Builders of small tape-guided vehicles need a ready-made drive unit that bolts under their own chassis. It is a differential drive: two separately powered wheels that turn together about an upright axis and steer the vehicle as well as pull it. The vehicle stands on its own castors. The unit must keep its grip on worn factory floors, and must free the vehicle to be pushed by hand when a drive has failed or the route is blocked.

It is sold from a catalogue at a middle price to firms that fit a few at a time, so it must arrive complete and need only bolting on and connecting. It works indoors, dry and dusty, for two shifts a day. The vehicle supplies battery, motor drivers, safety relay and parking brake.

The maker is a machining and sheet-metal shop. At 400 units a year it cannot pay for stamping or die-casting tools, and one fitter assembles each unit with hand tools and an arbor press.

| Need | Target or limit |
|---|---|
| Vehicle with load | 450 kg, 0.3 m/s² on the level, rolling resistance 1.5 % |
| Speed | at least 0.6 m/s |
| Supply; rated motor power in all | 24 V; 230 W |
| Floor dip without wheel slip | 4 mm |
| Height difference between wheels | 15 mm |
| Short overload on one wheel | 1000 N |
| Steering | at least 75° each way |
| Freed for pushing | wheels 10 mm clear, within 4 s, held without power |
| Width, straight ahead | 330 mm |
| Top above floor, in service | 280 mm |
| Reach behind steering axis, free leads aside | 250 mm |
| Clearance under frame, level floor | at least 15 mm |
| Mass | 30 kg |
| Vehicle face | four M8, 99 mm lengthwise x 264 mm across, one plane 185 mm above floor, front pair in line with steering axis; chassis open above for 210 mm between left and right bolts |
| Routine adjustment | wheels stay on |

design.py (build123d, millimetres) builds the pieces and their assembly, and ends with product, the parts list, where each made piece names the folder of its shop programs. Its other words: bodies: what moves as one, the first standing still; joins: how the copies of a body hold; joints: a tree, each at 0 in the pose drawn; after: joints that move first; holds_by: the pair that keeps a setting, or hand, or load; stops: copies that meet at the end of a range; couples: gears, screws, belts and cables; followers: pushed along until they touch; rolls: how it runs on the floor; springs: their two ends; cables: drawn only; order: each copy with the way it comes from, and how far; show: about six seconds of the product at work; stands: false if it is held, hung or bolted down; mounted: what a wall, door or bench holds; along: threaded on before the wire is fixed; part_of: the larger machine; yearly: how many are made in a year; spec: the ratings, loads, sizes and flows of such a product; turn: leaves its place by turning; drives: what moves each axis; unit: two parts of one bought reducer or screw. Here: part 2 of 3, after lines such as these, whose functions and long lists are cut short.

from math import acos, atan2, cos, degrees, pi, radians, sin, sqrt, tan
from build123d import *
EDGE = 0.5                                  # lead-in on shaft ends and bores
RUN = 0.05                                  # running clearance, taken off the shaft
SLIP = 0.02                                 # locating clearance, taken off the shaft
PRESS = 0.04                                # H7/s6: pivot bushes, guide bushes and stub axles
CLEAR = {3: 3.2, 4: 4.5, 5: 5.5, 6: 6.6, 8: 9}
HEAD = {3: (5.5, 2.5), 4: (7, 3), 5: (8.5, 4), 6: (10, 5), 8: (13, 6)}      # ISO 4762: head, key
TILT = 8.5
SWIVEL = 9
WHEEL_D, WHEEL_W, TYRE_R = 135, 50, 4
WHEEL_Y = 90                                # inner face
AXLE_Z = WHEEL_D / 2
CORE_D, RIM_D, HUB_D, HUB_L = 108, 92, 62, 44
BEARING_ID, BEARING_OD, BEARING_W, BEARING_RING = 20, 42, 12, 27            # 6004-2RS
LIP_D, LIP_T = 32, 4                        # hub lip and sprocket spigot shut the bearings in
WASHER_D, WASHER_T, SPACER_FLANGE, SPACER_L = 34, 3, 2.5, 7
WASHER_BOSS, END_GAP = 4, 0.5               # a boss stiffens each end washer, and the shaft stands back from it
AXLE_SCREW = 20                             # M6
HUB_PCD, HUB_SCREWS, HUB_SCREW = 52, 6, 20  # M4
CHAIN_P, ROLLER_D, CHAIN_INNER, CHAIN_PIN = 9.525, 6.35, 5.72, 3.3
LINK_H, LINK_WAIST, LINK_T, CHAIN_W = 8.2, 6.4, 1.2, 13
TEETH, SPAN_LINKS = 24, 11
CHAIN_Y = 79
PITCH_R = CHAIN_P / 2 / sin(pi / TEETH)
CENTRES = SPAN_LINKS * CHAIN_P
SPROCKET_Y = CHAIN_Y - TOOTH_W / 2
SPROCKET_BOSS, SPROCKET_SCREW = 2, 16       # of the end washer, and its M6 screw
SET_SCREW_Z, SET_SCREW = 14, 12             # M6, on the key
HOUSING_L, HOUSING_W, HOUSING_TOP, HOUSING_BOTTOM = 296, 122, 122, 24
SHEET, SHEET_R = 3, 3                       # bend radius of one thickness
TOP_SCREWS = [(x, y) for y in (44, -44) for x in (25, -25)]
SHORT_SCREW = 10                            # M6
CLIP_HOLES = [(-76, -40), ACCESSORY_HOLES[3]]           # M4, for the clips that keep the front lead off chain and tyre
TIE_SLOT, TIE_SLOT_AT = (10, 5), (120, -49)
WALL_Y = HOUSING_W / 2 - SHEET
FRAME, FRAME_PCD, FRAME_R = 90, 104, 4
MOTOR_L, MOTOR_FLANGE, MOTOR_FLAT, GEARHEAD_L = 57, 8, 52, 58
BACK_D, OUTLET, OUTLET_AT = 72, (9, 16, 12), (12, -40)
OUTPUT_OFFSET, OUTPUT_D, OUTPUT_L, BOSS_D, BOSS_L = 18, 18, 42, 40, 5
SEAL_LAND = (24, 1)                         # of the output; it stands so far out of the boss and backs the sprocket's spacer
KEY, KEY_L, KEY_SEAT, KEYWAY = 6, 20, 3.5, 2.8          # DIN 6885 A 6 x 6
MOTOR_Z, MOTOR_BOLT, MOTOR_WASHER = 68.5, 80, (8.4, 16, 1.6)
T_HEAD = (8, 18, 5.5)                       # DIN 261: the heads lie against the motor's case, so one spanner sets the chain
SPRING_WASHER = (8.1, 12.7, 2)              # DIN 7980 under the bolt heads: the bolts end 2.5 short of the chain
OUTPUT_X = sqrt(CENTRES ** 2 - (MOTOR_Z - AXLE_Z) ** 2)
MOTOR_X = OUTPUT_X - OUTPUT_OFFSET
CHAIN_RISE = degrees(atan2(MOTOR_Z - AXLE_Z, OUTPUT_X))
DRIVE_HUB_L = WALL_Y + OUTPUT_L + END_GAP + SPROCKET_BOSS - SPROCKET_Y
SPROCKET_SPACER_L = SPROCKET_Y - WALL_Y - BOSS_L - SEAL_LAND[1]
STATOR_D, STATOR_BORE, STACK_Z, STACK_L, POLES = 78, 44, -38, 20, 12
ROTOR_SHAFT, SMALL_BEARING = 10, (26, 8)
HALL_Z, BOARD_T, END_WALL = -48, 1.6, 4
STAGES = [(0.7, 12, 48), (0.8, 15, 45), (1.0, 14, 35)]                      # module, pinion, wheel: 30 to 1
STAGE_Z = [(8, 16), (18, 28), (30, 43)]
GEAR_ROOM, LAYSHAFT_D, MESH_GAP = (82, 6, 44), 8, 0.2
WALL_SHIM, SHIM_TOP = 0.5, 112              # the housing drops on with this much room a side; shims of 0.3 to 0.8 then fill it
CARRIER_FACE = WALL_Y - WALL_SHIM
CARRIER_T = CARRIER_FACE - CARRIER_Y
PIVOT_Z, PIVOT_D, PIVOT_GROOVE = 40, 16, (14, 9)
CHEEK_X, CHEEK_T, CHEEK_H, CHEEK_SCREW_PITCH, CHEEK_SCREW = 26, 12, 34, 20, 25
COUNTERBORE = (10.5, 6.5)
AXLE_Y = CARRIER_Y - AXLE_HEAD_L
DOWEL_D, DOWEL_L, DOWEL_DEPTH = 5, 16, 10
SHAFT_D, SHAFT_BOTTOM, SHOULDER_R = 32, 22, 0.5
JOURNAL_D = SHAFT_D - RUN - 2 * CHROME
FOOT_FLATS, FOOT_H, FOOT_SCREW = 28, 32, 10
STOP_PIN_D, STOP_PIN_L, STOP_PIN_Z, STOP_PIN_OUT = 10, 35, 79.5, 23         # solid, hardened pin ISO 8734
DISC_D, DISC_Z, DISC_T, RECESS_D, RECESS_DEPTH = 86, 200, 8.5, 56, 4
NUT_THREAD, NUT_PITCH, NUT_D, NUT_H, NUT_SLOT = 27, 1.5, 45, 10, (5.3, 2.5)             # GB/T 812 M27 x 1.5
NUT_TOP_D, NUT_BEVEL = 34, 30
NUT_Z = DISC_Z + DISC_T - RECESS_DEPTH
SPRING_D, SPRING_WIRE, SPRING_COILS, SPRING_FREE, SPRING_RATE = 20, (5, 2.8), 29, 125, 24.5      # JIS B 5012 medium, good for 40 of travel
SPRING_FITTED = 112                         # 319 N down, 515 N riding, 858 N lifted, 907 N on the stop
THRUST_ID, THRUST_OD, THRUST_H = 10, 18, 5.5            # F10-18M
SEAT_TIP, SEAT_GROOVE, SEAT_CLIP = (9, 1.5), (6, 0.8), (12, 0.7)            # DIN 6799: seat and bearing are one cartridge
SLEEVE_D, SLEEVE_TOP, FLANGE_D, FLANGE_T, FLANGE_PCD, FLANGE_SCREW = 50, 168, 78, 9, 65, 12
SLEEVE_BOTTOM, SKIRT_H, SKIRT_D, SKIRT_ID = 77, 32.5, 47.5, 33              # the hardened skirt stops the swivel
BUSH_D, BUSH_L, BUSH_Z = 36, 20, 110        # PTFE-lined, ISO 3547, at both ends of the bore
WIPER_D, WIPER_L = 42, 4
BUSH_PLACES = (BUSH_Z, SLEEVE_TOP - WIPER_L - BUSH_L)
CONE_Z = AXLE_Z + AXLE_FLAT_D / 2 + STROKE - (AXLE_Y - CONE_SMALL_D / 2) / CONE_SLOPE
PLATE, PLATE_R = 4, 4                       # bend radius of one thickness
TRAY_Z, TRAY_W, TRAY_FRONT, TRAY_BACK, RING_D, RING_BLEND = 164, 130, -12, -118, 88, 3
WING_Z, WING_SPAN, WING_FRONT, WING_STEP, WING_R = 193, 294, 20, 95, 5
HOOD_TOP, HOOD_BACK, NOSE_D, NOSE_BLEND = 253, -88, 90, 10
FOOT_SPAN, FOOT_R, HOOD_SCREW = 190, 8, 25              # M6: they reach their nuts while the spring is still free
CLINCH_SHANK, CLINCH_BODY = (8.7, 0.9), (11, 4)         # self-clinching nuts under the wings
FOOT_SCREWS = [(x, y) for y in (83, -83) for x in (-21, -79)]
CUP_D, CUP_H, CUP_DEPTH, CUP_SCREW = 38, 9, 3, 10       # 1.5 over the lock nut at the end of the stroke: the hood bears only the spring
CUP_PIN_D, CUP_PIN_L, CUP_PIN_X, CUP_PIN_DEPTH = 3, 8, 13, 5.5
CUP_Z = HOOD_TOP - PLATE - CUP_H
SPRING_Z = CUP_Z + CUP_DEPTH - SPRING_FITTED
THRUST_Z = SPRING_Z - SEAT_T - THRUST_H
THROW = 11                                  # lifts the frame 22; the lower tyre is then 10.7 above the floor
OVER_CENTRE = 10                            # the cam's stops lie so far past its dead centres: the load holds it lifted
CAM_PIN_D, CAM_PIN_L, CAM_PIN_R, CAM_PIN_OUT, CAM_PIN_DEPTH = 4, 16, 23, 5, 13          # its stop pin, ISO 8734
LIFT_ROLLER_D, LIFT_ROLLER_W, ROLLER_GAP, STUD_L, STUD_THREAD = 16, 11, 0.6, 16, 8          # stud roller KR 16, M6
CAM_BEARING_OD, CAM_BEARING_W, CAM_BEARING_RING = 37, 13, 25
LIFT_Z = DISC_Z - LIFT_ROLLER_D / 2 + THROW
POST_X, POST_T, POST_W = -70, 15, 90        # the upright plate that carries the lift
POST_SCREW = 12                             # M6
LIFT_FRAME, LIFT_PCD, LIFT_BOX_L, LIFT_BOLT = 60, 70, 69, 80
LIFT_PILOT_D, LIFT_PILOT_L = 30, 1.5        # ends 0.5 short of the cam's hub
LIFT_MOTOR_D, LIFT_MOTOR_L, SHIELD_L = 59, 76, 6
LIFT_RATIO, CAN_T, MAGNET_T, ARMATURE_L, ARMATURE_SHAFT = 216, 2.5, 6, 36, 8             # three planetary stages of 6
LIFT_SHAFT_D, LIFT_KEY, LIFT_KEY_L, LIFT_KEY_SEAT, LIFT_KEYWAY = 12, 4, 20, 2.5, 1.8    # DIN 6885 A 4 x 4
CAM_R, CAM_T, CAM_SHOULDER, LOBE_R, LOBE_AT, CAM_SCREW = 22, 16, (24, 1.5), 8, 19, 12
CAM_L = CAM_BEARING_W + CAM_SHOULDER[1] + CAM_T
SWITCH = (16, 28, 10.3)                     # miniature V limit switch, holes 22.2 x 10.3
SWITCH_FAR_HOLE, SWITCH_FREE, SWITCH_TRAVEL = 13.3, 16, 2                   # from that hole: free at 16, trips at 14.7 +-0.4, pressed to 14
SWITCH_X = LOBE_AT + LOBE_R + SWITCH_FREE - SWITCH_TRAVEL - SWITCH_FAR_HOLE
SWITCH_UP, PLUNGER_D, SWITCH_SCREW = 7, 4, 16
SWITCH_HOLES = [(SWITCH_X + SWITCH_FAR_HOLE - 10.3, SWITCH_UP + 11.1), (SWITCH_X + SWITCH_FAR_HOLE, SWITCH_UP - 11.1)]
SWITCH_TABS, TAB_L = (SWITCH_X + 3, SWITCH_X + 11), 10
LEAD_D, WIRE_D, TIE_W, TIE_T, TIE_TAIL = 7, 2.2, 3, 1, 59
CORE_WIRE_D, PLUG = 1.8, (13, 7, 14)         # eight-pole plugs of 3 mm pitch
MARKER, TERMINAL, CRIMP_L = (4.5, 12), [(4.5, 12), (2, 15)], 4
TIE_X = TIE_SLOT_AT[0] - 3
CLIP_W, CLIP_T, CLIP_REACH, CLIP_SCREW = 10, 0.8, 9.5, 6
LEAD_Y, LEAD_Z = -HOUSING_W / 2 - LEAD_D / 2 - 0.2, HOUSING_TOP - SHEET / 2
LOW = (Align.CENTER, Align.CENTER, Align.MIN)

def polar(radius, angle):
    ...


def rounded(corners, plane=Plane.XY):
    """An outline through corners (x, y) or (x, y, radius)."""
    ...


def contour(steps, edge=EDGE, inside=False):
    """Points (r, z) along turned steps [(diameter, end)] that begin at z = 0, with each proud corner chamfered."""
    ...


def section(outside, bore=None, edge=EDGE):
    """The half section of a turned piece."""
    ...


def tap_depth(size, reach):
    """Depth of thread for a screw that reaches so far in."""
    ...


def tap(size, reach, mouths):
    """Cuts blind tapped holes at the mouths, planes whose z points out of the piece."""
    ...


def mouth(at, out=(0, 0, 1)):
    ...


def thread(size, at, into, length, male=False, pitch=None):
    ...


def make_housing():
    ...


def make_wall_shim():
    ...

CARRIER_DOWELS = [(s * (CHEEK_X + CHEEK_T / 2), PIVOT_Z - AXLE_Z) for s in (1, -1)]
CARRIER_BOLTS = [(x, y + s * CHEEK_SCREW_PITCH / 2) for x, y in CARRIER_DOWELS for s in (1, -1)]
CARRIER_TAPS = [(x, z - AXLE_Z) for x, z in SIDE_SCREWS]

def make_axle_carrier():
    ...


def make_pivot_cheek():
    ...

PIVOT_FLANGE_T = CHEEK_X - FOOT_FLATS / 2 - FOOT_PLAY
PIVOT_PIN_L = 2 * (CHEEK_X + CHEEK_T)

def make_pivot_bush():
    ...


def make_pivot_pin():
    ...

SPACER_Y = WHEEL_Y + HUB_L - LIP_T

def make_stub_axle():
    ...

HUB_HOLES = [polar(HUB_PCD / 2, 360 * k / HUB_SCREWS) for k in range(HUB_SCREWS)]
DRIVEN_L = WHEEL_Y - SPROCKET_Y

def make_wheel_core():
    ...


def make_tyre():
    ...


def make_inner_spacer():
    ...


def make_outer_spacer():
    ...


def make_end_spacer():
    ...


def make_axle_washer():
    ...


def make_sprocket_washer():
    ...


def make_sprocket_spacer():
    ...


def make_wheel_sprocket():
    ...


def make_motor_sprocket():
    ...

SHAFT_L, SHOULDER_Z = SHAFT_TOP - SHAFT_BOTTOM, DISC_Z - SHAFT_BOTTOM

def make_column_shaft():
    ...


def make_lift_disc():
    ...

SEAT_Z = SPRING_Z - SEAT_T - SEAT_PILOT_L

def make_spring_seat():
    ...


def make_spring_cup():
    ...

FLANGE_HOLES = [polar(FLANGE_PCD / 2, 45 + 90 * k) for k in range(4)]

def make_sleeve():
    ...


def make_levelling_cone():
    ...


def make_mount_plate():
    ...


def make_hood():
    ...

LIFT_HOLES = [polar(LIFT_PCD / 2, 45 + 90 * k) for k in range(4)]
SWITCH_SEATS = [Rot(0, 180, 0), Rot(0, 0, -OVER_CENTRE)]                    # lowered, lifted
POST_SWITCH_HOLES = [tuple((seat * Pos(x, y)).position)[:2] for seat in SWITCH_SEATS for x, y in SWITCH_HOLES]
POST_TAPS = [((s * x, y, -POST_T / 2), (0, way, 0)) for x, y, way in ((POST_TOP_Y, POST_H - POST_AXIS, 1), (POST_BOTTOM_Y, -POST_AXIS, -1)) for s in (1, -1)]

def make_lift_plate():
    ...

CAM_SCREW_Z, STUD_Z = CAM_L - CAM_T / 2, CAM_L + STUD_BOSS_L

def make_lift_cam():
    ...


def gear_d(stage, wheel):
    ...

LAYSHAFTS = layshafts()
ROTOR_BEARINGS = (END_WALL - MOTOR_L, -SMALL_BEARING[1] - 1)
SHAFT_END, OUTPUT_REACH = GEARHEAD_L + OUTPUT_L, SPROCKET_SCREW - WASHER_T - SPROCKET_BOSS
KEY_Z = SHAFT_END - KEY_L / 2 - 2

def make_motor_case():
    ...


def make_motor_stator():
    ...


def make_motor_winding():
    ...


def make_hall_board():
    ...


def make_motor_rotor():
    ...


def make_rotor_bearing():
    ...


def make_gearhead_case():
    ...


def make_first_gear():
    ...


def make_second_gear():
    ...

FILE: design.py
def make_gearhead_output():
    steps = [(ROTOR_SHAFT - RUN, STAGE_Z[2][0]), (gear_d(2, 1), STAGE_Z[2][1]), (BEARING_ID - RUN, GEARHEAD_L),
             (SEAL_LAND[0], GEARHEAD_L + BOSS_L + SEAL_LAND[1]), (OUTPUT_D - SLIP, SHAFT_END)]
    with BuildPart() as output:
        revolve(Pos(0, 0, 1.1) * section([(d, end - 1.1) for d, end in steps]), Axis.Z)
        with BuildSketch(Plane.YZ.offset(OUTPUT_D / 2 - KEY_SEAT)):
            with Locations((0, KEY_Z)):
                SlotOverall(KEY_L, KEY, rotation=90)
        extrude(amount=KEY, mode=Mode.SUBTRACT)
        tap(6, OUTPUT_REACH, [mouth((0, 0, SHAFT_END))])
    return output.part


def make_output_bearing():
    with BuildPart() as bearing:
        revolve(section([(BEARING_OD, BEARING_W)], [(BEARING_ID, BEARING_W)]), Axis.Z)
    return bearing.part


# ================================================================ bought: lift gearmotor, roller and switches
def make_lift_gearbox():
    with BuildPart() as box:
        with BuildSketch():
            RectangleRounded(LIFT_FRAME, LIFT_FRAME, FRAME_R - 1)
            with Locations(*LIFT_HOLES):
                Circle(CLEAR[4] / 2, mode=Mode.SUBTRACT)
        extrude(amount=-LIFT_BOX_L)
        Cylinder((LIFT_PILOT_D - RUN) / 2, LIFT_PILOT_L, align=LOW)
        with Locations((0, 0, LIFT_PILOT_L)):
            Hole(LIFT_SHAFT_D / 2 + SLIP, 20)
        with Locations((0, 0, -LIFT_BOX_L)):
            Cylinder(ARMATURE_SHAFT / 2 + RUN, LIFT_BOX_L - 20 + LIFT_PILOT_L, align=LOW, mode=Mode.SUBTRACT)
    return box.part


def make_lift_motor():
    with BuildPart() as motor:
        with BuildSketch():
            Circle(LIFT_MOTOR_D / 2)
            Circle(LIFT_MOTOR_D / 2 - CAN_T, mode=Mode.SUBTRACT)
        extrude(amount=LIFT_MOTOR_L - 2 * SHIELD_L)
    return motor.part


def make_lift_magnet():
    with BuildPart() as magnet:
        with BuildSketch(Plane.XZ):
            with Locations((LIFT_MOTOR_D / 2 - CAN_T, 0)):
                Rectangle(MAGNET_T, ARMATURE_L, align=(Align.MAX, Align.MIN))
        revolve(axis=Axis.Z, revolution_arc=140)
    return magnet.part


def make_lift_armature():
    stack, start = LIFT_MOTOR_D - 2 * (CAN_T + MAGNET_T) - 1, LIFT_MOTOR_L - SHIELD_L - ARMATURE_L - 8
    steps = [(ARMATURE_SHAFT, SHIELD_L + 2), (18, start - 6), (stack - 8, start), (stack, start + ARMATURE_L), (stack - 8, start + ARMATURE_L + 6),
             (ARMATURE_SHAFT, LIFT_MOTOR_L + LIFT_BOX_L - 20 + LIFT_PILOT_L - 0.5)]      # shaft, commutator, windings and stack
    with BuildPart() as armature:
        revolve(section(steps), Axis.Z)
        with BuildSketch(Plane.XY.offset(start)):
            with PolarLocations(stack / 2, POLES):
                Rectangle(8, 2)
        extrude(amount=ARMATURE_L, mode=Mode.SUBTRACT)
    return armature.part


def make_lift_motor_shield():
    with BuildPart() as shield:
        revolve(section([(LIFT_MOTOR_D + 1, SHIELD_L)], [(ARMATURE_SHAFT + RUN, SHIELD_L)]), Axis.Z)
    return shield.part


LIFT_SHAFT_L = POST_T - CAM_BEARING_W + CAM_L - 0.5
LIFT_KEY_Z = LIFT_SHAFT_L - LIFT_KEY_L / 2 - 1


def make_lift_output():
    inside = 20 - LIFT_PILOT_L - 0.1
    with BuildPart() as output:
        revolve(Pos(0, 0, -inside) * section([(LIFT_SHAFT_D - SLIP, inside + LIFT_SHAFT_L)]), Axis.Z)
        with BuildSketch(Plane.YZ.offset(LIFT_SHAFT_D / 2 - LIFT_KEY_SEAT)):
            with Locations((0, LIFT_KEY_Z)):
                SlotOverall(LIFT_KEY_L, LIFT_KEY, rotation=90)
        extrude(amount=LIFT_KEY, mode=Mode.SUBTRACT)
    return output.part


def make_roller_stud():
    with BuildPart() as stud:
        face = STUD_L + ROLLER_GAP
        steps = [(6, STUD_L), (11, face - RUN), (9, face + LIFT_ROLLER_W + RUN), (11, face + LIFT_ROLLER_W + ROLLER_GAP)]
        revolve(Pos(0, 0, -STUD_L) * section(steps, edge=0.2), Axis.Z)
        with BuildSketch(Plane.XY.offset(steps[-1][1] - STUD_L)):
            RegularPolygon(3 / 2, 6, major_radius=False)
        extrude(amount=-3, mode=Mode.SUBTRACT)
    return stud.part


def make_roller_ring():
    with BuildPart() as ring:
        revolve(section([(LIFT_ROLLER_D, LIFT_ROLLER_W)], [(9 + RUN, LIFT_ROLLER_W)], 0.3), Axis.Z)
    return ring.part


def make_limit_switch():
    width, length, thick = SWITCH
    with BuildPart() as switch:
        with BuildSketch():
            with Locations((SWITCH_X + width / 2, SWITCH_UP)):
                RectangleRounded(width, length, 2)
            with Locations(*SWITCH_HOLES):
                Circle(CLEAR[3] / 2, mode=Mode.SUBTRACT)
        extrude(amount=thick / 2, both=True)
        with Locations(*[(x, SWITCH_UP + length / 2, 0) for x in SWITCH_TABS]):             # sleeved tabs
            Box(3.5, TAB_L, 7, align=(Align.CENTER, Align.MIN, Align.CENTER))
        with Locations(mouth((SWITCH_X, 0, 0), (-1, 0, 0))):
            Hole(PLUNGER_D / 2 + RUN, 8 - (SWITCH_X - LOBE_AT - LOBE_R) + 0.5)
    return switch.part


def make_switch_plunger():
    with BuildPart() as plunger:
        Cylinder(PLUNGER_D / 2, 8, align=LOW)
        fillet(plunger.edges().sort_by(Axis.Z)[0], 1.8)
    return plunger.part


# ================================================================ bought: chain, spring and standard parts
def chain_pins():
    half = TEETH // 2
    end = [Vector(CENTRES, 0) + Vector(polar(PITCH_R, -90 + 180 * k / half)) for k in range(half + 1)]
    end += [Vector(CENTRES - k * CHAIN_P, PITCH_R) for k in range(1, SPAN_LINKS)]
    return end + [Vector(CENTRES, 0) - p for p in end]


def make_chain():
    pins = chain_pins()
    links = [Location((a + b) / 2, degrees(atan2((b - a).Y, (b - a).X))) for a, b in zip(pins, pins[1:] + pins[:1])]
    with BuildSketch() as plate:
        with GridLocations(CHAIN_P, 0, 2, 1):
            Circle(LINK_H / 2)
        Rectangle(CHAIN_P, LINK_WAIST)
    with BuildPart() as chain:
        with BuildSketch():
            with Locations(*pins):
                Circle(ROLLER_D / 2)
        extrude(amount=CHAIN_INNER / 2, both=True)
        for layer in (0, 1):                            # inner links, then outer links
            plates = Sketch([place * plate.sketch.face() for place in links[layer::2]])
            for way in (1, -1):
                extrude(Pos(0, 0, way * (CHAIN_INNER / 2 + layer * (LINK_T + 0.1))) * plates, LINK_T, dir=(0, 0, way))
        with BuildSketch():
            with Locations(*pins):
                Circle(CHAIN_PIN / 2)
        extrude(amount=CHAIN_W / 2, both=True)
    return chain.part


def make_die_spring():
    wide, thick = SPRING_WIRE
    mean, pitch = (SPRING_D - wide) / 2, SPRING_FITTED / SPRING_COILS
    with BuildPart() as turn:
        with BuildLine():
            Helix(pitch, pitch, mean)
        with BuildSketch(Plane.XZ):
            with Locations((mean, 0)):
                RectangleRounded(wide, thick, 0.9)
        sweep(is_frenet=True)
    with BuildPart() as spring:
        with Locations(*[(0, 0, k * pitch) for k in range(-1, SPRING_COILS + 1)]):
            add(turn.part)
        split(bisect_by=Plane.XY)                       # ends ground flat
        split(bisect_by=Plane.XY.offset(SPRING_FITTED), keep=Keep.BOTTOM)
    return spring.part


def make_thrust_bearing():
    with BuildPart() as bearing:
        revolve(section([(THRUST_OD, 1.5), (THRUST_OD - 1, THRUST_H - 1.5), (THRUST_OD, THRUST_H)], [(THRUST_ID, THRUST_H)], 0.2), Axis.Z)
    return bearing.part


def make_lock_nut():
    with BuildPart() as nut:
        bevel = [(NUT_D / 2, NUT_H - (NUT_D - NUT_TOP_D) / 2 * tan(radians(NUT_BEVEL))), (NUT_TOP_D / 2, NUT_H)]
        revolve(rounded(contour([(NUT_D, NUT_H)])[:2] + bevel + contour([(NUT_THREAD, NUT_H)], inside=True)[::-1], Plane.XZ), Axis.Z)
        with BuildSketch():
            with PolarLocations(NUT_D / 2, 4):
                Rectangle(2 * NUT_SLOT[1], NUT_SLOT[0])
        extrude(amount=NUT_H, mode=Mode.SUBTRACT)
    return nut.part


def make_inner_ring(outside, width):
    with BuildPart() as ring:
        revolve(section([(outside, width)], [(BEARING_ID, width)], 0.3), Axis.Z)
    return ring.part


def make_outer_ring(outside, inner_ring, width):
    with BuildPart() as ring:
        revolve(section([(outside, width)], [(inner_ring + 0.1, width)], 0.3), Axis.Z)
    return ring.part


def make_key(size, length):
    with BuildPart() as key:
        with BuildSketch(Plane.YZ):
            SlotOverall(length, size, rotation=90)
        extrude(amount=size)
    return key.part


def make_screw(size, length):
    head, key = HEAD[size]
    with BuildPart() as screw:
        revolve(Pos(0, 0, -length) * rounded([(0, 0), (0.4 * size, 0), (size / 2, 0.1 * size), (size / 2, length), (head / 2, length), (head / 2, length + 0.9 * size),
                                              (head / 2 - 0.1 * size, length + size), (0, length + size)], Plane.XZ), Axis.Z)
        with BuildSketch(Plane.XY.offset(size)):
            RegularPolygon(key / 2, 6, major_radius=False)
        extrude(amount=-0.55 * size, mode=Mode.SUBTRACT)
    return screw.part


def make_set_screw(size, length):
    with BuildPart() as screw:
        revolve(Pos(0, 0, -length) * section([(size, length)], edge=0.1 * size), Axis.Z)
        with BuildSketch():
            RegularPolygon(size / 4, 6, major_radius=False)
        extrude(amount=-0.4 * size, mode=Mode.SUBTRACT)
    return screw.part


def make_dowel(size, length):
    with BuildPart() as dowel:
        revolve(section([(size, length)], edge=0.1 * size), Axis.Z)
    return dowel.part


def make_guide_bush():
    with BuildPart() as bush:
        revolve(section([(BUSH_D + PRESS, BUSH_L)], [(SHAFT_D + SLIP, BUSH_L)]), Axis.Z)
    return bush.part


def make_shaft_wiper():
    """The lip points up, and is drawn a little into the journal."""
    lip, seat = JOURNAL_D / 2 - 0.35, WIPER_D / 2 + 0.05
    corners = [(lip + 2, 0), (seat - EDGE, 0), (seat, EDGE), (seat, WIPER_L), (seat - 1.5, WIPER_L), (seat - 1.5, 1.5), (lip + 2.5, 1.5),
               (lip + 0.7, WIPER_L), (lip, WIPER_L), (lip, WIPER_L - EDGE)]
    with BuildPart() as wiper:
        revolve(rounded(corners, Plane.XZ), Axis.Z)
    return wiper.part


def make_seat_clip():
    with BuildPart() as clip:
        with BuildSketch():
            Circle(SEAT_CLIP[0] / 2)
            Circle(SEAT_GROOVE[0] / 2, mode=Mode.SUBTRACT)
            Rectangle(SEAT_CLIP[0], 0.85 * SEAT_GROOVE[0], align=(Align.MIN, Align.CENTER), mode=Mode.SUBTRACT)
        extrude(amount=SEAT_CLIP[1])
    return clip.part


def make_motor_bolt():
    with BuildPart() as bolt:
        revolve(Pos(0, 0, -MOTOR_BOLT) * rounded([(0, 0), (3.2, 0), (4, 0.8), (4, MOTOR_BOLT), (0, MOTOR_BOLT)], Plane.XZ), Axis.Z)
        Box(T_HEAD[0] + 0.2, *T_HEAD[1:], align=LOW)
    return bolt.part


def make_motor_nut():
    with BuildPart() as nut:
        with BuildSketch():
            RegularPolygon(13 / 2, 6, major_radius=False)
        extrude(amount=6.8)
        revolve(section([(15.2, 6.8)], [(8, 6.8)], 0.8), Axis.Z, mode=Mode.INTERSECT)
    return nut.part


def make_plain_washer(bore, outside, thickness):
    with BuildPart() as washer:
        with BuildSketch():
            Circle(outside / 2)
            Circle(bore / 2, mode=Mode.SUBTRACT)
        extrude(amount=thickness)
    return washer.part


def make_hood_nut():
    with BuildPart() as nut:
        with Locations((0, 0, -CLINCH_SHANK[1])):
            Cylinder(CLINCH_SHANK[0] / 2, CLINCH_SHANK[1], align=LOW)
        Cylinder(CLINCH_BODY[0] / 2, CLINCH_BODY[1], align=LOW)
        Hole(6 / 2)
    return nut.part


def make_lead_clip():
    """A P-clip; its screw stands at the origin, and the lead runs along x."""
    with BuildPart() as clip:
        with BuildSketch(Plane.YZ):
            with Locations((-CLIP_REACH, LEAD_D / 2 + CLIP_T)):
                Circle(LEAD_D / 2 + CLIP_T)
            with Locations((-CLIP_REACH, 0)):
                Rectangle(CLIP_REACH + CLIP_W / 2, 2 * CLIP_T, align=Align.MIN)
            with Locations((-CLIP_REACH, LEAD_D / 2 + CLIP_T)):
                Circle(LEAD_D / 2, mode=Mode.SUBTRACT)
        extrude(amount=CLIP_W / 2, both=True)
        Hole(CLEAR[4] / 2)
    return clip.part


def make_lead_tie(tail):
    """A cable tie through the housing's slot, round its edge and the lead; the lead lies along z."""
    reach = TIE_SLOT_AT[1] - TIE_SLOT[1] / 2 - LEAD_Y
    inside = [(-LEAD_D / 2, -LEAD_D / 2, 3), (2, -LEAD_D / 2, 2), (reach, -SHEET / 2), (reach, SHEET / 2), (2, LEAD_D / 2, 2), (-LEAD_D / 2, LEAD_D / 2, 3)]
    with BuildPart() as tie:
        with BuildSketch():
            add(rounded(inside))
            offset(amount=TIE_T)
            add(rounded(inside), mode=Mode.SUBTRACT)
        extrude(amount=TIE_W / 2, both=True)
        with Locations((1, LEAD_D / 2 + 0.3, 0)):
            Box(5, 4, 5, align=(Align.CENTER, Align.MIN, Align.CENTER))
            Box(TIE_T, tail, TIE_W - 0.5, align=(Align.CENTER, Align.MIN, Align.CENTER), rotation=(0, 0, -22))
    return tie.part


SHIELD_R, LANE = (LIFT_MOTOR_D + 1) / 2, (LEAD_D + 0.5) / 2
LANE_UP = SHIELD_R + LEAD_D / 2 + 0.3


def make_bundle_tie():
    """Straps both leads onto the lift motor's front shield; z is the motor's axis and y is up."""
    with BuildSketch() as bundle:
        Circle(SHIELD_R)
        with Locations((0, LANE_UP)):
            SlotCenterToCenter(2 * LANE, LEAD_D)
        lean = 90 - degrees(atan2(LANE, LANE_UP) + acos((SHIELD_R - LEAD_D / 2) / sqrt(LANE ** 2 + LANE_UP ** 2)))
        side = [polar(SHIELD_R, lean), tuple(Vector(LANE, LANE_UP) + Vector(polar(LEAD_D / 2, lean)))[:2]]
        add(rounded(side + [(-x, y) for x, y in side[::-1]]))
    with BuildPart() as tie:
        with BuildSketch():
            add(bundle.sketch)
            offset(amount=TIE_T)
            add(bundle.sketch, mode=Mode.SUBTRACT)
        extrude(amount=TIE_W / 2, both=True)
        with Locations((0, LANE_UP + LEAD_D / 2 + 0.3, 0)):
            Box(5, 4, 5, align=(Align.CENTER, Align.MIN, Align.CENTER))
    return tie.part


def make_lead_plug():
    with BuildPart() as plug:
        Box(*PLUG, align=LOW)
        with Locations((0, PLUG[1] / 2, PLUG[2] / 2)):  # latch, which keys it
            Box(4, 2.5, PLUG[2] - 4, align=(Align.CENTER, Align.MIN, Align.CENTER))
        with Locations((0, 0, PLUG[2])), GridLocations(3, 3, 4, 2):
            Hole(1, 6)
    return plug.part


def make_wire_marker():
    with BuildPart() as marker:
        revolve(section([MARKER], [(WIRE_D, MARKER[1])], 0.2), Axis.Z)
    return marker.part


def make_wire_terminal():
    with BuildPart() as terminal:
        revolve(section(TERMINAL, [(WIRE_D, CRIMP_L), (0, TERMINAL[-1][1])], 0.3), Axis.Z)
    return terminal.part


# ================================================================ places
UP, DOWN = Location(), Rot(180, 0, 0)
SIDES = [Location(), Rot(0, 0, 180)]        # left wheel with the front motor, right wheel with the rear motor
COLUMN = Pos(0, 0, PIVOT_Z) * Rot(TILT, 0, 0) * Pos(0, 0, -PIVOT_Z)
MOUNT = COLUMN * Rot(0, 0, SWIVEL)
LIFT = MOUNT * Location(Plane((POST_X + POST_T / 2, 0, LIFT_Z), (0, 1, 0), (1, 0, 0)))
CAM = LIFT * Pos(0, 0, -CAM_BEARING_W)
ROLLER = CAM * Pos(0, -THROW, STUD_Z)
GEARBOX = LIFT * Pos(0, 0, -POST_T)
LIFT_MOTOR = GEARBOX * Pos(0, 0, -LIFT_BOX_L)
SWITCHES = [LIFT * Pos(0, 0, SWITCH[2] / 2) * seat for seat in SWITCH_SEATS]
PLUNGER_TIPS = [LOBE_AT + LOBE_R, LOBE_AT + LOBE_R - SWITCH_TRAVEL]


def outward(y, x=0, z=AXLE_Z, turn=0):
    """On both sides, with z pointing out along the wheels' axis."""
    return [side * Pos(x, y, z) * Rot(-90, 0, 0) * Rot(0, 0, turn) for side in SIDES]


WHEELS = outward(WHEEL_Y, turn=-CHAIN_RISE)
MOTORS = outward(WALL_Y - GEARHEAD_L, MOTOR_X, MOTOR_Z)
OUTPUTS = outward(WALL_Y - GEARHEAD_L, OUTPUT_X, MOTOR_Z, 90 - CHAIN_RISE)
SPROCKETS = outward(SPROCKET_Y, OUTPUT_X, MOTOR_Z, 90 - CHAIN_RISE)
CARRIERS = [place * Rot(0, 0, 180) for place in outward(CARRIER_FACE)]
CHEEKS = [side * Location(Plane((CHEEK_X, 0, PIVOT_Z), (0, -1, 0), (-1, 0, 0))) for side in SIDES]
BOLTS = [place * Pos(*polar(FRAME_PCD / 2, angle)) * Rot(0, 0, angle) for place in MOTORS for angle in (45, -45, 135, -135)]
BEARINGS = [place * Pos(0, 0, z) for place in WHEELS for z in (LIP_T, HUB_L - LIP_T - BEARING_W)]
TIES = [side * Location(Plane((TIE_X, LEAD_Y, LEAD_Z), (0, 1, 0), (1, 0, 0))) for side in SIDES]
CLIPS = [Pos(x, y, HOUSING_TOP) for x, y in CLIP_HOLES]
ALONG_X = Rot(0, 90, 0)


def point(place, x=0, y=0, z=0):
    return list((place * Pos(x, y, z)).position)


def way(place, x=0, y=0, z=1):
    return list((place * Pos(x, y, z)).position - place.position)


# ================================================================ wiring
def fixed(body, place, *points):
    return [(body, Vector(point(place, *p)), None) for p in points]


def gripped(body, place, at, along):
    return [(body, Vector(point(place, *at)), way(place, *along))]


def cable(d, finish, points, first=None, last=None):
    """A smooth run through points (body, place, direction); only those that are gripped have a direction."""
    spots = [p for _, p, _ in points]
    legs = [(b - a).normalized() for a, b in zip(spots, spots[1:])]
    ways = [Vector(first or legs[0]), *((a + b).normalized() for a, b in zip(legs, legs[1:])), Vector(last or legs[-1])]
    if not last:                            # straight into its plug or terminal
        ways[-2] = legs[-1]
    return {"d": d, "finish": finish, "through": [[body, list(p), held or list(w)] for (body, p, held), w in zip(points, ways)]}


def end_of(run):
    """The place at a cable's end, with z along it."""
    _, at, along = run["through"][-1]
    return Location(Plane(at, z_dir=along))


SHEATH = (TIE_X + 11, LEAD_Y, LEAD_Z - 7)               # where a motor's eight wires enter their sleeve
SHEATH_WAY = (-0.7, 0, 0.7)
BUNDLE = LIFT_MOTOR * Pos(0, 0, -SHIELD_L / 2)
CORE_COLOURS = ("white", "white", "grey", "#e08a20", "#e8d060", "#c02030", "#e090a0", "#3050a0")


def motor_wires(side):
    outlet = Vector(MOTOR_X + FRAME / 2 + OUTLET[0] / 2, WALL_Y - GEARHEAD_L + OUTLET_AT[1] - OUTLET[2] / 2, MOTOR_Z - OUTLET_AT[0])
    spine = [(outlet, (0, -1, 0)), (outlet + (2, -15, 13), (0, -0.4, 1)), (Vector(SHEATH) + (9, 0, -17), (-0.3, 0, 1)), (Vector(SHEATH), SHEATH_WAY)]
    runs = []
    for k, colour in enumerate(CORE_COLOURS):
        points = [Plane(at, Vector(1, 0, 0).cross(Vector(along)), along).from_local_coords(polar(2.4, 45 * k)) for at, along in spine]
        runs.append(cable(CORE_WIRE_D, f"{colour} plastic", fixed("housing", side, *points), way(side, *spine[0][1]), way(side, *SHEATH_WAY)))
    return runs


def motor_lead(n, run, rise, tail):
    """From the sleeve's mouth through the tie on the housing, in a loop behind it that lets the column swivel, to the strap on the lift motor."""
    side, lane = SIDES[n], LANE * (2 * n - 1)
    return cable(LEAD_D, "black rubber", fixed("housing", side, SHEATH) + gripped("housing", side, (TIE_X, LEAD_Y, LEAD_Z), (-1, 0, 0.3)) + run + fixed("mount", MOUNT, *rise)
                 + gripped("mount", BUNDLE, (lane, LANE_UP, 0), (0, 0, -1)) + fixed("mount", MOUNT, *tail), way(side, *SHEATH_WAY))


# Both loops are 345 long, enough to pass round the wing at either end of the swivel
CLIPPED = [spot for clip in CLIPS for spot in gripped("housing", clip, (0, -CLIP_REACH, LEAD_D / 2 + CLIP_T), (-1, 0, 0))]
LEADS = [motor_lead(0, fixed("housing", UP, (70, -64, 126), (0, -62, 127)) + CLIPPED + fixed("housing", UP, (-176, -30, 127), (-196, 14, 132), (-184, 54, 148)),
                    [(-142, 92, 158), (-127, 72, 186), (-120, 61, 214), (-111, 36, 235), (-122, 6, 238)],
                    [(-171, -14, 240), (-185, -58, 228), (-189, -92, 201), (-203, -106, 164)]),
         motor_lead(1, fixed("housing", UP, (-96, 69, 134), (-97, 73, 164), (-128, 72, 178)),
                    [(-162, 104, 172), (-190, 86, 182), (-184, 60, 204), (-148, 59, 223), (-123, 39, 235), (-128, 13, 238)],
                    [(-178, -6, 241), (-206, -54, 229), (-216, -88, 193), (-223, -100, 156)])]


def coil(start, end, front, lane):
    """Spare wire wound round the lift motor, between two angles, from the place front along it."""
    radius, pitch = (LIFT_MOTOR_D + WIRE_D) / 2 + 0.8, 2.5 * lane[1]
    return fixed("mount", LIFT_MOTOR, *[(*polar(radius, angle), front - 2.5 * lane[0] - pitch * angle / 360) for angle in range(start, end + 1, 45)])


def switch_wire(k, tail):
    """From its tab round the lift plate and over the gearbox to the coil."""
    switch, side, tab, over = SWITCHES[k < 2], (1 if k < 2 else -1), SWITCH_TABS[k % 2], 3 * (1 - k % 2)
    x, z, tip = POST_X + POST_T / 2 + SWITCH[2] / 2, LIFT_Z + SHIELD_R + 2 + over, SWITCH_UP + SWITCH[1] / 2 + TAB_L
    lane = -13 - 2.5 * k
    around = [(x - 10, side * (POST_W / 2 + 8), z + 3), (x - 27, side * (POST_W / 2 + 1), z + 1), (x - 42, (side * POST_W / 2 + lane) / 2, z), (x - 62, lane, z), (x - 90, lane - 2, z - over)]
    return cable(WIRE_D, "black plastic", fixed("mount", switch, (tab, tip, 0), (tab + 5, tip + 8 + over, 0)) + fixed("mount", MOUNT, *around)
                 + coil(180, 3 * 360 + 180, -6, (k, 4)) + fixed("mount", MOUNT, *tail), way(switch, 0, 1, 0))


def lift_wire(k, finish, end, tail):
    shield = fixed("mount", LIFT_MOTOR, (*polar(LIFT_MOTOR_D / 2 + 0.5, 0), 3 * k - LIFT_MOTOR_L + 1.5), (LIFT_MOTOR_D / 2 + 7, 10, 3 * k - LIFT_MOTOR_L + 4))
    return cable(WIRE_D, finish, shield + coil(90, end, 9 - LIFT_MOTOR_L, (-k, -2)) + fixed("mount", MOUNT, *tail), way(LIFT_MOTOR, 1, 0.3, 0))


WIRES = [switch_wire(0, [(-178, -33, 172), (-174, -29, 150)]), switch_wire(1, [(-183, -36, 171), (-185, -39, 151)]),
         switch_wire(2, [(-187, -32, 174), (-187, -17, 150)]), switch_wire(3, [(-197, -36, 168), (-207, -41, 142)]),
         lift_wire(0, "black plastic", 360 + 135, [(-213, -37, 206), (-221, -46, 186)]),
         lift_wire(1, "#c8304a plastic", 2 * 360 + 180, [(-199, -30, 176), (-198, -15, 158), (-197, 10, 147)])]
ENDS = [end_of(run) for run in WIRES]


if __name__ == "__main__":
    carrier, cheek, pivot_bush, axle = make_axle_carrier(), make_pivot_cheek(), make_pivot_bush(), make_stub_axle()
    core, tyre, driven, driver, chain = make_wheel_core(), make_tyre(), make_wheel_sprocket(), make_motor_sprocket(), make_chain()
    inner_ring, outer_ring, guide_bush = make_inner_ring(BEARING_RING, BEARING_W), make_outer_ring(BEARING_OD, BEARING_RING, BEARING_W), make_guide_bush()
    short_screw = make_screw(6, SHORT_SCREW)

    def at(places, piece):
        return [place * piece for place in places]

    def on(places, z, piece, x=0, y=0):
        return [place * Pos(x, y, z) * piece for place in places]

    assembly = Compound(children=[
        UP * make_housing(),  # Housing-1
        *at(CARRIERS, carrier),  # Axle carrier
        *at(CHEEKS, cheek),  # Pivot cheek
        *on([place * DOWN for place in CHEEKS], -PIVOT_FLANGE_T, pivot_bush),  # Pivot bush
        *at([place * Pos(x, y, -CARRIER_T - DOWEL_L / 2) for place in CARRIERS for x, y in CARRIER_DOWELS], make_dowel(DOWEL_D, DOWEL_L)),  # Cheek dowel
        *at([place * Pos(x, y, -COUNTERBORE[1]) for place in CARRIERS for x, y in CARRIER_BOLTS], make_screw(6, CHEEK_SCREW)),  # Cheek screw
        *at([Pos(x, y, HOUSING_TOP) for x, y in TOP_SCREWS], short_screw),  # Top screw
        *on(CARRIERS, 0, make_wall_shim(), y=-AXLE_Z),  # Wall shim
        *at([place * Pos(x, y, WALL_SHIM + SHEET) for place in CARRIERS for x, y in CARRIER_TAPS], short_screw),  # Side screw
        *at(outward(AXLE_Y), axle),  # Stub axle
        *at(outward(SPACER_Y + SPACER_L - WASHER_BOSS), make_axle_washer()),  # Axle washer
        *at(outward(SPACER_Y + SPACER_L + WASHER_T), make_screw(6, AXLE_SCREW)),  # Axle screw
        *at(WHEELS, core),  # Wheel core
        *at(WHEELS, tyre),  # Tyre
        *at(BEARINGS, inner_ring),  # Bearing inner ring
        *at(BEARINGS, outer_ring),  # Bearing outer ring
        *on(WHEELS, LIP_T + BEARING_W, make_inner_spacer()),  # Inner spacer
        *on(WHEELS, LIP_T + BEARING_W, make_outer_spacer()),  # Outer spacer
        *at(outward(SPACER_Y), make_end_spacer()),  # End spacer
        *on(WHEELS, -DRIVEN_L, driven),  # Wheel sprocket
        *at([place * Pos(x, y, -DRIVEN_L) * DOWN for place in WHEELS for x, y in HUB_HOLES], make_screw(4, HUB_SCREW)),  # Hub screw
        *at(outward(CHAIN_Y, turn=-CHAIN_RISE), chain),  # Chain
        *at(MOTORS, make_motor_case()),  # Motor case
        *on(MOTORS, STACK_Z, make_motor_stator()),  # Motor stator
        *on(MOTORS, STACK_Z, make_motor_winding()),  # Motor winding
        *on(MOTORS, HALL_Z, make_hall_board()),  # Hall board
        *at(MOTORS, make_motor_rotor()),  # Motor rotor
        *at([place * Pos(0, 0, z) for place in MOTORS for z in ROTOR_BEARINGS], make_rotor_bearing()),  # Rotor bearing
        *at(MOTORS, make_gearhead_case()),  # Gearhead case
        *on(MOTORS, 0, make_first_gear(), *LAYSHAFTS[0]),  # First gear
        *on(MOTORS, 0, make_second_gear(), *LAYSHAFTS[1]),  # Second gear
        *at(OUTPUTS, make_gearhead_output()),  # Gearhead output
        *on(OUTPUTS, GEAR_ROOM[2], make_output_bearing()),  # Output bearing
        *on([place * DOWN for place in BOLTS], MOTOR_FLANGE, make_plain_washer(*SPRING_WASHER)),  # Spring washer
        *on([place * DOWN for place in BOLTS], MOTOR_FLANGE + SPRING_WASHER[2], make_motor_bolt()),  # Motor bolt
        *on(BOLTS, GEARHEAD_L + SHEET, make_plain_washer(*MOTOR_WASHER)),  # Motor washer
        *on(BOLTS, GEARHEAD_L + SHEET + MOTOR_WASHER[2], make_motor_nut()),  # Motor nut
        *on(SPROCKETS, -SPROCKET_SPACER_L, make_sprocket_spacer()),  # Sprocket spacer
        *on(OUTPUTS, KEY_Z, make_key(KEY, KEY_L), OUTPUT_D / 2 - KEY_SEAT),  # Sprocket key
        *at(SPROCKETS, driver),  # Motor sprocket
        *at([place * Pos(OUTPUT_D / 2 - KEY_SEAT + KEY + SET_SCREW, 0, SET_SCREW_Z) * ALONG_X for place in SPROCKETS], make_set_screw(6, SET_SCREW)),  # Sprocket set screw
        *on(SPROCKETS, DRIVE_HUB_L - SPROCKET_BOSS, make_sprocket_washer()),  # Sprocket washer
        *on(SPROCKETS, DRIVE_HUB_L + WASHER_T, make_screw(6, SPROCKET_SCREW)),  # Sprocket screw
        COLUMN * Pos(0, 0, SHAFT_BOTTOM) * make_column_shaft(),  # Column shaft-1
        COLUMN * Pos(-PIVOT_PIN_L / 2, 0, PIVOT_Z) * ALONG_X * make_pivot_pin(),  # Pivot pin-1
        COLUMN * Pos(0, 0, PIVOT_Z - PIVOT_GROOVE[0] / 2 - FOOT_SCREW) * DOWN * make_set_screw(8, FOOT_SCREW),  # Pivot set screw-1
        COLUMN * Pos(-STOP_PIN_OUT, 0, STOP_PIN_Z) * ALONG_X * make_dowel(STOP_PIN_D, STOP_PIN_L),  # Stop pin-1
        COLUMN * Pos(0, 0, DISC_Z) * make_lift_disc(),  # Lift disc-1
        COLUMN * Pos(0, 0, NUT_Z) * make_lock_nut(),  # Lock nut-1
        COLUMN * Pos(0, 0, THRUST_Z) * make_thrust_bearing(),  # Thrust bearing-1
        COLUMN * Pos(0, 0, SEAT_Z) * make_spring_seat(),  # Spring seat-1
        COLUMN * Pos(0, 0, SEAT_Z + SEAT_TIP[1]) * make_seat_clip(),  # Seat clip-1
        MOUNT * Pos(0, 0, SPRING_Z) * make_die_spring(),  # Die spring-1
        MOUNT * make_mount_plate(),  # Mount plate-1

        MOUNT * Pos(0, 0, SLEEVE_BOTTOM) * make_sleeve(),  # Sleeve-1
        MOUNT * Pos(0, 0, CONE_Z) * make_levelling_cone(),  # Levelling cone-1
        *at([MOUNT * Pos(0, 0, z) for z in BUSH_PLACES], guide_bush),  # Guide bush
        MOUNT * Pos(0, 0, SLEEVE_TOP - WIPER_L) * make_shaft_wiper(),  # Shaft wiper-1
        *at([MOUNT * Pos(x, y, TRAY_Z + PLATE) for x, y in FLANGE_HOLES], make_screw(6, FLANGE_SCREW)),  # Flange screw
        MOUNT * make_hood(),  # Hood-1
        *at([MOUNT * Pos(x, y, WING_Z + PLATE) for x, y in FOOT_SCREWS], make_screw(6, HOOD_SCREW)),  # Hood screw
        *at([MOUNT * Pos(x, y, WING_Z - PLATE) * DOWN for x, y in FOOT_SCREWS], make_hood_nut()),  # Hood nut
        MOUNT * Pos(0, 0, CUP_Z) * make_spring_cup(),  # Spring cup-1
        MOUNT * Pos(0, 0, CUP_Z + CUP_DEPTH) * DOWN * make_screw(4, CUP_SCREW),  # Cup screw-1
        MOUNT * Pos(CUP_PIN_X, 0, HOOD_TOP - CUP_PIN_L) * make_dowel(CUP_PIN_D, CUP_PIN_L),  # Cup dowel-1
        LIFT * make_lift_plate(),  # Lift plate-1
        *at([LIFT * Location(mouth(*place).offset(PLATE)) for place in POST_TAPS], make_screw(6, POST_SCREW)),  # Lift plate screw
        CAM * make_inner_ring(CAM_BEARING_RING, CAM_BEARING_W),  # Cam bearing inner ring-1
        CAM * make_outer_ring(CAM_BEARING_OD, CAM_BEARING_RING, CAM_BEARING_W),  # Cam bearing outer ring-1
        GEARBOX * make_lift_gearbox(),  # Lift gearbox-1
        LIFT_MOTOR * Pos(0, 0, SHIELD_L - LIFT_MOTOR_L) * make_lift_motor(),  # Lift motor-1
        *at([LIFT_MOTOR * Pos(0, 0, -z) for z in (SHIELD_L, LIFT_MOTOR_L)], make_lift_motor_shield()),  # Lift motor shield
        *at([LIFT_MOTOR * Pos(0, 0, -SHIELD_L - ARMATURE_L - 8) * Rot(0, 0, turn) for turn in (20, 200)], make_lift_magnet()),  # Lift magnet
        LIFT_MOTOR * Pos(0, 0, -LIFT_MOTOR_L) * make_lift_armature(),  # Lift armature-1
        GEARBOX * make_lift_output(),  # Lift output-1
        *at([GEARBOX * Pos(x, y, -LIFT_BOX_L) * DOWN for x, y in LIFT_HOLES], make_screw(4, LIFT_BOLT)),  # Lift bolt
        GEARBOX * Pos(LIFT_SHAFT_D / 2 - LIFT_KEY_SEAT, 0, LIFT_KEY_Z) * make_key(LIFT_KEY, LIFT_KEY_L),  # Cam key-1
        CAM * make_lift_cam(),  # Lift cam-1
        CAM * Pos(LIFT_SHAFT_D / 2 - LIFT_KEY_SEAT + LIFT_KEY + CAM_SCREW, 0, CAM_SCREW_Z) * ALONG_X * make_set_screw(4, CAM_SCREW),  # Cam set screw-1
        CAM * Pos(-CAM_PIN_R, 0, CAM_L - CAM_T - CAM_PIN_OUT) * make_dowel(CAM_PIN_D, CAM_PIN_L),  # Cam stop pin-1
        ROLLER * make_roller_stud(),  # Roller stud-1
        ROLLER * Pos(0, 0, ROLLER_GAP) * make_roller_ring(),  # Roller ring-1
        *at(SWITCHES, make_limit_switch()),  # Limit switch
        *at([place * Pos(tip, 0, 0) * ALONG_X for place, tip in zip(SWITCHES, PLUNGER_TIPS)], make_switch_plunger()),  # Switch plunger
        *at([LIFT * Pos(x, y, SWITCH[2]) for x, y in POST_SWITCH_HOLES], make_screw(3, SWITCH_SCREW)),  # Switch screw
        TIES[0] * make_lead_tie(TIE_TAIL),  # Front lead tie-1
        TIES[1] * make_lead_tie(6),  # Rear lead tie-1
        *at(CLIPS, make_lead_clip()),  # Lead clip
        *on(CLIPS, 2 * CLIP_T, make_screw(4, CLIP_SCREW)),  # Clip screw
        BUNDLE * make_bundle_tie(),  # Bundle tie-1
        *at([end_of(run) for run in LEADS], make_lead_plug()),  # Lead plug
        *on(ENDS, -CRIMP_L - MARKER[1] - 2, make_wire_marker()),  # Wire marker
        *on(ENDS, -CRIMP_L, make_wire_terminal()),  # Wire terminal
    ])


def copies(name, *numbers):
    return [f"{name}-{n}" for n in numbers]


def made(folder, material, finish, threads=()):
    return {"folder": folder, "material": material, "finish": finish, **({"threads": list(threads)} if threads else {})}


def bought(name, finish, material=None, grams=None, **more):
    return {"bought": name, "finish": finish, **({"material": material, "grams": grams} if material else {}), **more}


def put(names, coming=None, travel=0, **more):
    return {"put": [names] if isinstance(names, str) else names, **({"from": list(coming), "travel": travel} if coming else {}), **more}


BLACK, DARK, BRIGHT, YELLOW_ZINC = "#2c2d31 paint", "blackened steel", "steel", "brass"
S235, S355, C45, FREE_CUTTING, BRONZE = "mild steel S235", "structural steel S355", "steel C45", "free-cutting steel 11SMnPb30", "phosphor bronze"
TEMPERED = "alloy steel 42CrMo4"
GEARMOTOR = "brushless gear motor 24 V 100 W 3000 rpm with 30:1 parallel-shaft gearbox, 90 mm frame"
LIFT_GEARMOTOR = "DC gear motor 24 V 30 W with 216:1 planetary gearbox for 25 N m, 60 mm frame"
CAM_BEARING = "double-row angular contact ball bearing 3904-2RS, 20 x 37 x 13"
STUD_ROLLER, MICRO_SWITCH = "stud roller (cam follower) KR 16, 16 x 11, M6", "miniature limit switch 24 V 5 A with plunger"
IN_Z, OUT_Z = (0, 0, -1), (0, 0, 1)
COLUMN_UP, COLUMN_DOWN, LIFT_FRONT, LIFT_BACK = way(COLUMN), way(COLUMN * DOWN), way(LIFT), way(LIFT * DOWN)
NAMES = ("left", "right")
OUT = [way(place) for place in WHEELS]
IN = [way(place * DOWN) for place in WHEELS]
LIFTED = 180 + OVER_CENTRE
LEVEL = {"pivot": -TILT}                    # the levelling cone brings the frame here as the column comes down
RATIOS = [wheel / pinion for _, pinion, wheel in STAGES]


def cap_screw(size, length, finish=DARK):
    return bought(f"ISO4762 M{size}x{length}", finish)


def four(name, n):
    return copies(name, *range(4 * n - 3, 4 * n + 1))


def hub_screws(n):
    return copies("Hub screw", *range(HUB_SCREWS * (n - 1) + 1, HUB_SCREWS * n + 1))


def drive_bodies(n, side):
    return {f"{side} wheel": [f"{name}-{n}" for name in ("Wheel core", "Tyre", "Outer spacer", "Wheel sprocket")] + copies("Bearing outer ring", 2 * n - 1, 2 * n) + hub_screws(n),
            f"{side} output": [f"{name}-{n}" for name in ("Gearhead output", "Sprocket spacer", "Sprocket key", "Motor sprocket", "Sprocket set screw", "Sprocket washer", "Sprocket screw")],
            f"{side} second gear": [f"Second gear-{n}"], f"{side} first gear": [f"First gear-{n}"], f"{side} rotor": [f"Motor rotor-{n}"]}


def drive_joints(n, side):
    motor = MOTORS[n - 1]
    axes = {"wheel": point(WHEELS[n - 1], z=WHEEL_W / 2), "output": point(motor, OUTPUT_OFFSET, 0, GEAR_ROOM[2]),
            "second gear": point(motor, *LAYSHAFTS[1], 20), "first gear": point(motor, *LAYSHAFTS[0], 20), "rotor": point(motor, z=STACK_Z)}
    return [{"name": f"{side} {name}", "type": "hinge", "on": "housing", "moves": f"{side} {name}", "at": at, "axis": [0, 1, 0]} for name, at in axes.items()]


def drive_couples(n, side):
    train = [("output", "Gearhead output"), ("second gear", "Second gear"), ("first gear", "First gear"), ("rotor", "Motor rotor")]
    return [{"follows": f"{side} output", "drive": f"{side} wheel", "between": [f"Motor sprocket-{n}", f"Wheel sprocket-{n}"], "belt": f"Chain-{n}"},
            *({"follows": f"{side} {fast[0]}", "drive": f"{side} {slow[0]}", "ratio": -ratio, "between": [f"{fast[1]}-{n}", f"{slow[1]}-{n}"], "unit": True}
              for slow, fast, ratio in zip(train, train[1:], RATIOS[::-1]))]


def bearing(n):
    return [f"Bearing inner ring-{n}", f"Bearing outer ring-{n}"]


def drive_steps(n):
    out, inward = OUT[n - 1], IN[n - 1]
    unit = [f"{name}-{n}" for name in ("Motor case", "Motor stator", "Motor winding", "Hall board", "Motor rotor", "Gearhead case", "First gear", "Second gear", "Gearhead output", "Output bearing")]
    across = way(OUTPUTS[n - 1], 1, 0, 0)
    return [put(unit + copies("Rotor bearing", 2 * n - 1, 2 * n), path=[[(BOSS_L + SEAL_LAND[1] + 1) * v for v in inward], [0, 0, -110]]),
            put(four("Spring washer", n), inward, 60), put(four("Motor bolt", n), inward, 140), put(four("Motor washer", n), out, 15), put(four("Motor nut", n), out, 15),
            put(f"Sprocket spacer-{n}", out, 45), put(f"Sprocket key-{n}", across, 10), put(f"Motor sprocket-{n}", out, 30), put(f"Sprocket washer-{n}", out, 10), put(f"Sprocket screw-{n}", out, 20),
            put(f"Sprocket set screw-{n}", across, 25)]


def wheel_steps(n):
    out, inward = OUT[n - 1], IN[n - 1]
    wheel = [put(f"Wheel core-{n}"), put(f"Tyre-{n}", in_place="moulded"), put(bearing(2 * n), inward, 45), put([f"Inner spacer-{n}", f"Outer spacer-{n}"], inward, 35),
             put(bearing(2 * n - 1), inward, 20), put(f"Wheel sprocket-{n}", inward, 10), put(hub_screws(n), inward, 30)]
    return [{"group": f"wheel {n}", "steps": wheel}, put(f"@wheel {n}", out, 70),
            put(f"End spacer-{n}", out, 15), put(f"Axle washer-{n}", out, 10), put(f"Axle screw-{n}", out, 20), put(f"Chain-{n}", in_place="wound")]


LIFT_UNIT = ["Lift gearbox-1", "Lift motor-1", "Lift motor shield-1", "Lift motor shield-2", "Lift magnet-1", "Lift magnet-2", "Lift armature-1", "Lift output-1"]

product = {
    "name": "AGV differential drive unit with sprung, lifting swivel column",
    "yearly": 400,
    "pieces": {
        "Housing": made("housing", S235, BLACK),
        "Axle carrier": made("axle_carrier", S235, DARK),
        "Pivot cheek": made("pivot_cheek", S235, DARK),
        "Pivot bush": made("pivot_bush", BRONZE, "bronze"),
        "Pivot pin": made("pivot_pin", TEMPERED, BRIGHT),
        "Stub axle": made("stub_axle", C45, BRIGHT),
        "Axle washer": made("axle_washer", FREE_CUTTING, YELLOW_ZINC),
        "Wheel core": made("wheel_core", "cast iron", "#1e1e22 paint"),
        "Tyre": made("tyre", "TPU", "#e8e414 plastic"),         # polyurethane of 93 Shore A
        "Inner spacer": made("inner_spacer", S235, BRIGHT),
        "Outer spacer": made("outer_spacer", S235, BRIGHT),
        "End spacer": made("end_spacer", FREE_CUTTING, YELLOW_ZINC),
        "Wheel sprocket": made("wheel_sprocket", C45, BRIGHT),
        "Motor sprocket": made("motor_sprocket", C45, BRIGHT),
        "Sprocket washer": made("sprocket_washer", FREE_CUTTING, YELLOW_ZINC),
        "Column shaft": made("column_shaft", C45, "chrome", [thread(NUT_THREAD, (0, 0, SHAFT_L), IN_Z, NUT_H + 1, True, NUT_PITCH)]),
        "Lift disc": made("lift_disc", C45, "nickel"),
        "Spring seat": made("spring_seat", FREE_CUTTING, DARK),
        "Spring cup": made("spring_cup", FREE_CUTTING, YELLOW_ZINC),
        "Sleeve": made("sleeve", C45, "nickel"),
        "Levelling cone": made("levelling_cone", TEMPERED, BRIGHT),
        "Mount plate": made("mount_plate", S355, "#3a3c42 paint"),
        "Hood": made("hood", S355, "#3a3c42 paint"),
        "Lift plate": made("lift_plate", S235, DARK),
        "Lift cam": made("lift_cam", C45, YELLOW_ZINC),
        "Sprocket spacer": made("sprocket_spacer", S235, DARK),
        "Wall shim": made("wall_shim", "steel DC01", DARK),
        "Motor case": bought(GEARMOTOR, "#1c1d21 paint", "aluminium A380", 400),
        "Motor stator": bought(GEARMOTOR, BRIGHT, "electrical steel M400-50A", 290),
        "Motor winding": bought(GEARMOTOR, "copper", "copper", 220),
        "Hall board": bought(GEARMOTOR, "#1f6b3a plastic", "FR4", 15),
        "Motor rotor": bought(GEARMOTOR, BRIGHT, C45, 260),
        "Rotor bearing": bought(GEARMOTOR, BRIGHT, "bearing steel 100Cr6", 19),
        "Gearhead case": bought(GEARMOTOR, "#1c1d21 paint", "aluminium A380", 700),
        "First gear": bought(GEARMOTOR, DARK, "case-hardening steel 16MnCr5", 75),
        "Second gear": bought(GEARMOTOR, DARK, "case-hardening steel 16MnCr5", 105),
        "Gearhead output": bought(GEARMOTOR, BRIGHT, "case-hardening steel 16MnCr5", 230, threads=[thread(6, (0, 0, SHAFT_END), IN_Z, tap_depth(6, OUTPUT_REACH))]),
        "Output bearing": bought(GEARMOTOR, BRIGHT, "bearing steel 100Cr6", 69),
        "Lift gearbox": bought(LIFT_GEARMOTOR, "#33353b paint", "aluminium A380", 1000),
        "Lift motor": bought(LIFT_GEARMOTOR, "#18181b paint", S235, 220),
        "Lift magnet": bought(LIFT_GEARMOTOR, "#505055 plastic", "ferrite", 62),
        "Lift armature": bought(LIFT_GEARMOTOR, "copper", "electrical steel M400-50A", 480),
        "Lift motor shield": bought(LIFT_GEARMOTOR, "aluminium", "aluminium A380", 45),
        "Lift output": bought(LIFT_GEARMOTOR, BRIGHT, C45, 45),
        "Roller stud": bought(STUD_ROLLER, BRIGHT, "bearing steel 100Cr6", 9, threads=[thread(6, (0, 0, STUD_THREAD - STUD_L), IN_Z, STUD_THREAD, True)]),
        "Roller ring": bought(STUD_ROLLER, BRIGHT, "bearing steel 100Cr6", 11),
        "Limit switch": bought(MICRO_SWITCH, "#8a1f1a plastic", "PBT-GF30", 7),
        "Switch plunger": bought(MICRO_SWITCH, "black plastic", "acetal (POM)", 0.2),
        "Chain": bought("roller chain 06B-1, 46 links with connecting link", "#77777a steel", C45, 180),
        "Die spring": bought(f"die spring JIS B 5012 medium, 20 x 10, free length {SPRING_FREE}, {SPRING_RATE} N/mm", "#c01820 paint", "spring steel", 140),
        "Thrust bearing": bought("thrust ball bearing F10-18M, 10 x 18 x 5.5", BRIGHT, "bearing steel 100Cr6", 6),
        "Lock nut": bought("slotted round nut GB/T 812 M27x1.5", DARK, C45, 75, threads=[thread(NUT_THREAD, (0, 0, 0), OUT_Z, NUT_H, pitch=NUT_PITCH)]),
        "Bearing inner ring": bought("BEARING 6004", BRIGHT),
        "Bearing outer ring": bought("BEARING 6004", BRIGHT),
        "Cam bearing inner ring": bought(CAM_BEARING, BRIGHT, "bearing steel 100Cr6", 16),
        "Cam bearing outer ring": bought(CAM_BEARING, BRIGHT, "bearing steel 100Cr6", 36),
        "Sprocket key": bought(f"parallel key DIN 6885 A {KEY} x {KEY} x {KEY_L}", BRIGHT, C45, 5),
        "Cam key": bought(f"parallel key DIN 6885 A {LIFT_KEY} x {LIFT_KEY} x {LIFT_KEY_L}", BRIGHT, C45, 2.4),
        "Cheek dowel": bought(f"ISO2338 {DOWEL_D}x{DOWEL_L}", BRIGHT),
        "Cup dowel": bought(f"ISO2338 {CUP_PIN_D}x{CUP_PIN_L}", BRIGHT),
        "Stop pin": bought(f"hardened dowel pin ISO 8734 {STOP_PIN_D} x {STOP_PIN_L}", BRIGHT, "bearing steel 100Cr6", 21),
        "Cam stop pin": bought(f"hardened dowel pin ISO 8734 {CAM_PIN_D} x {CAM_PIN_L}", BRIGHT, "bearing steel 100Cr6", 1.6),
        "Guide bush": bought(f"PTFE-lined wrapped steel bush ISO 3547, {SHAFT_D} x {BUSH_D} x {BUSH_L}", "#707074 steel", "PTFE", 31),
        "Shaft wiper": bought(f"wiper seal {SHAFT_D} x {WIPER_D} x {WIPER_L}", "black rubber", "rubber NBR", 3),
        "Seat clip": bought(f"DIN6799 {SEAT_GROOVE[0]}", DARK),
        "Motor bolt": bought(f"T-head bolt DIN 261 M8x{MOTOR_BOLT}, 8.8", DARK, "bolt steel 23MnB4", 37, threads=[thread(8, (0, 0, -MOTOR_BOLT), OUT_Z, 22, True)]),
        "Cheek screw": cap_screw(6, CHEEK_SCREW), "Top screw": cap_screw(6, SHORT_SCREW), "Side screw": cap_screw(6, SHORT_SCREW),
        "Axle screw": cap_screw(6, AXLE_SCREW), "Hub screw": cap_screw(4, HUB_SCREW), "Sprocket screw": cap_screw(6, SPROCKET_SCREW),
        "Clip screw": cap_screw(4, CLIP_SCREW), "Flange screw": cap_screw(6, FLANGE_SCREW, "zinc steel"), "Hood screw": cap_screw(6, HOOD_SCREW),
        "Cup screw": cap_screw(4, CUP_SCREW), "Lift plate screw": cap_screw(6, POST_SCREW), "Lift bolt": cap_screw(4, LIFT_BOLT), "Switch screw": cap_screw(3, SWITCH_SCREW),
        "Spring washer": bought("spring washer DIN 7980 M8", DARK, "spring steel", 1.1),
        "Hood nut": bought("CLINCH M6", "zinc steel"),
        "Motor washer": bought("ISO7089 M8", "zinc steel"), "Motor nut": bought("ISO4032 M8", "zinc steel"),
        "Sprocket set screw": bought(f"ISO4026 M6x{SET_SCREW}", DARK), "Pivot set screw": bought(f"ISO4026 M8x{FOOT_SCREW}", DARK), "Cam set screw": bought(f"ISO4026 M4x{CAM_SCREW}", DARK),
        "Front lead tie": bought("cable tie 3 x 120", "white plastic", "PA6", 0.4),
        "Rear lead tie": bought("cable tie 3 x 120, trimmed", "white plastic", "PA6", 0.2),
        "Bundle tie": bought("cable tie 3 x 250, trimmed", "white plastic", "PA6", 0.8),
        "Lead clip": bought(f"cable clip (P-clip) for {LEAD_D} mm, dipped steel, M4", "black plastic", "steel DC01", 3),
        "Lead plug": bought("keyed plug, 8 poles, 3 mm pitch, 8.5 A", "white plastic", "PA6", 3),
        "Wire marker": bought("wire marker sleeve, a tag on the wire", "white plastic", "PVC", 0.2),
        "Wire terminal": bought("insulated pin terminal 1.5 mm2, crimped", "#d8305a plastic", "PVC", 0.5),      # a brass pin in a PVC sleeve, crimped on its wire
    },
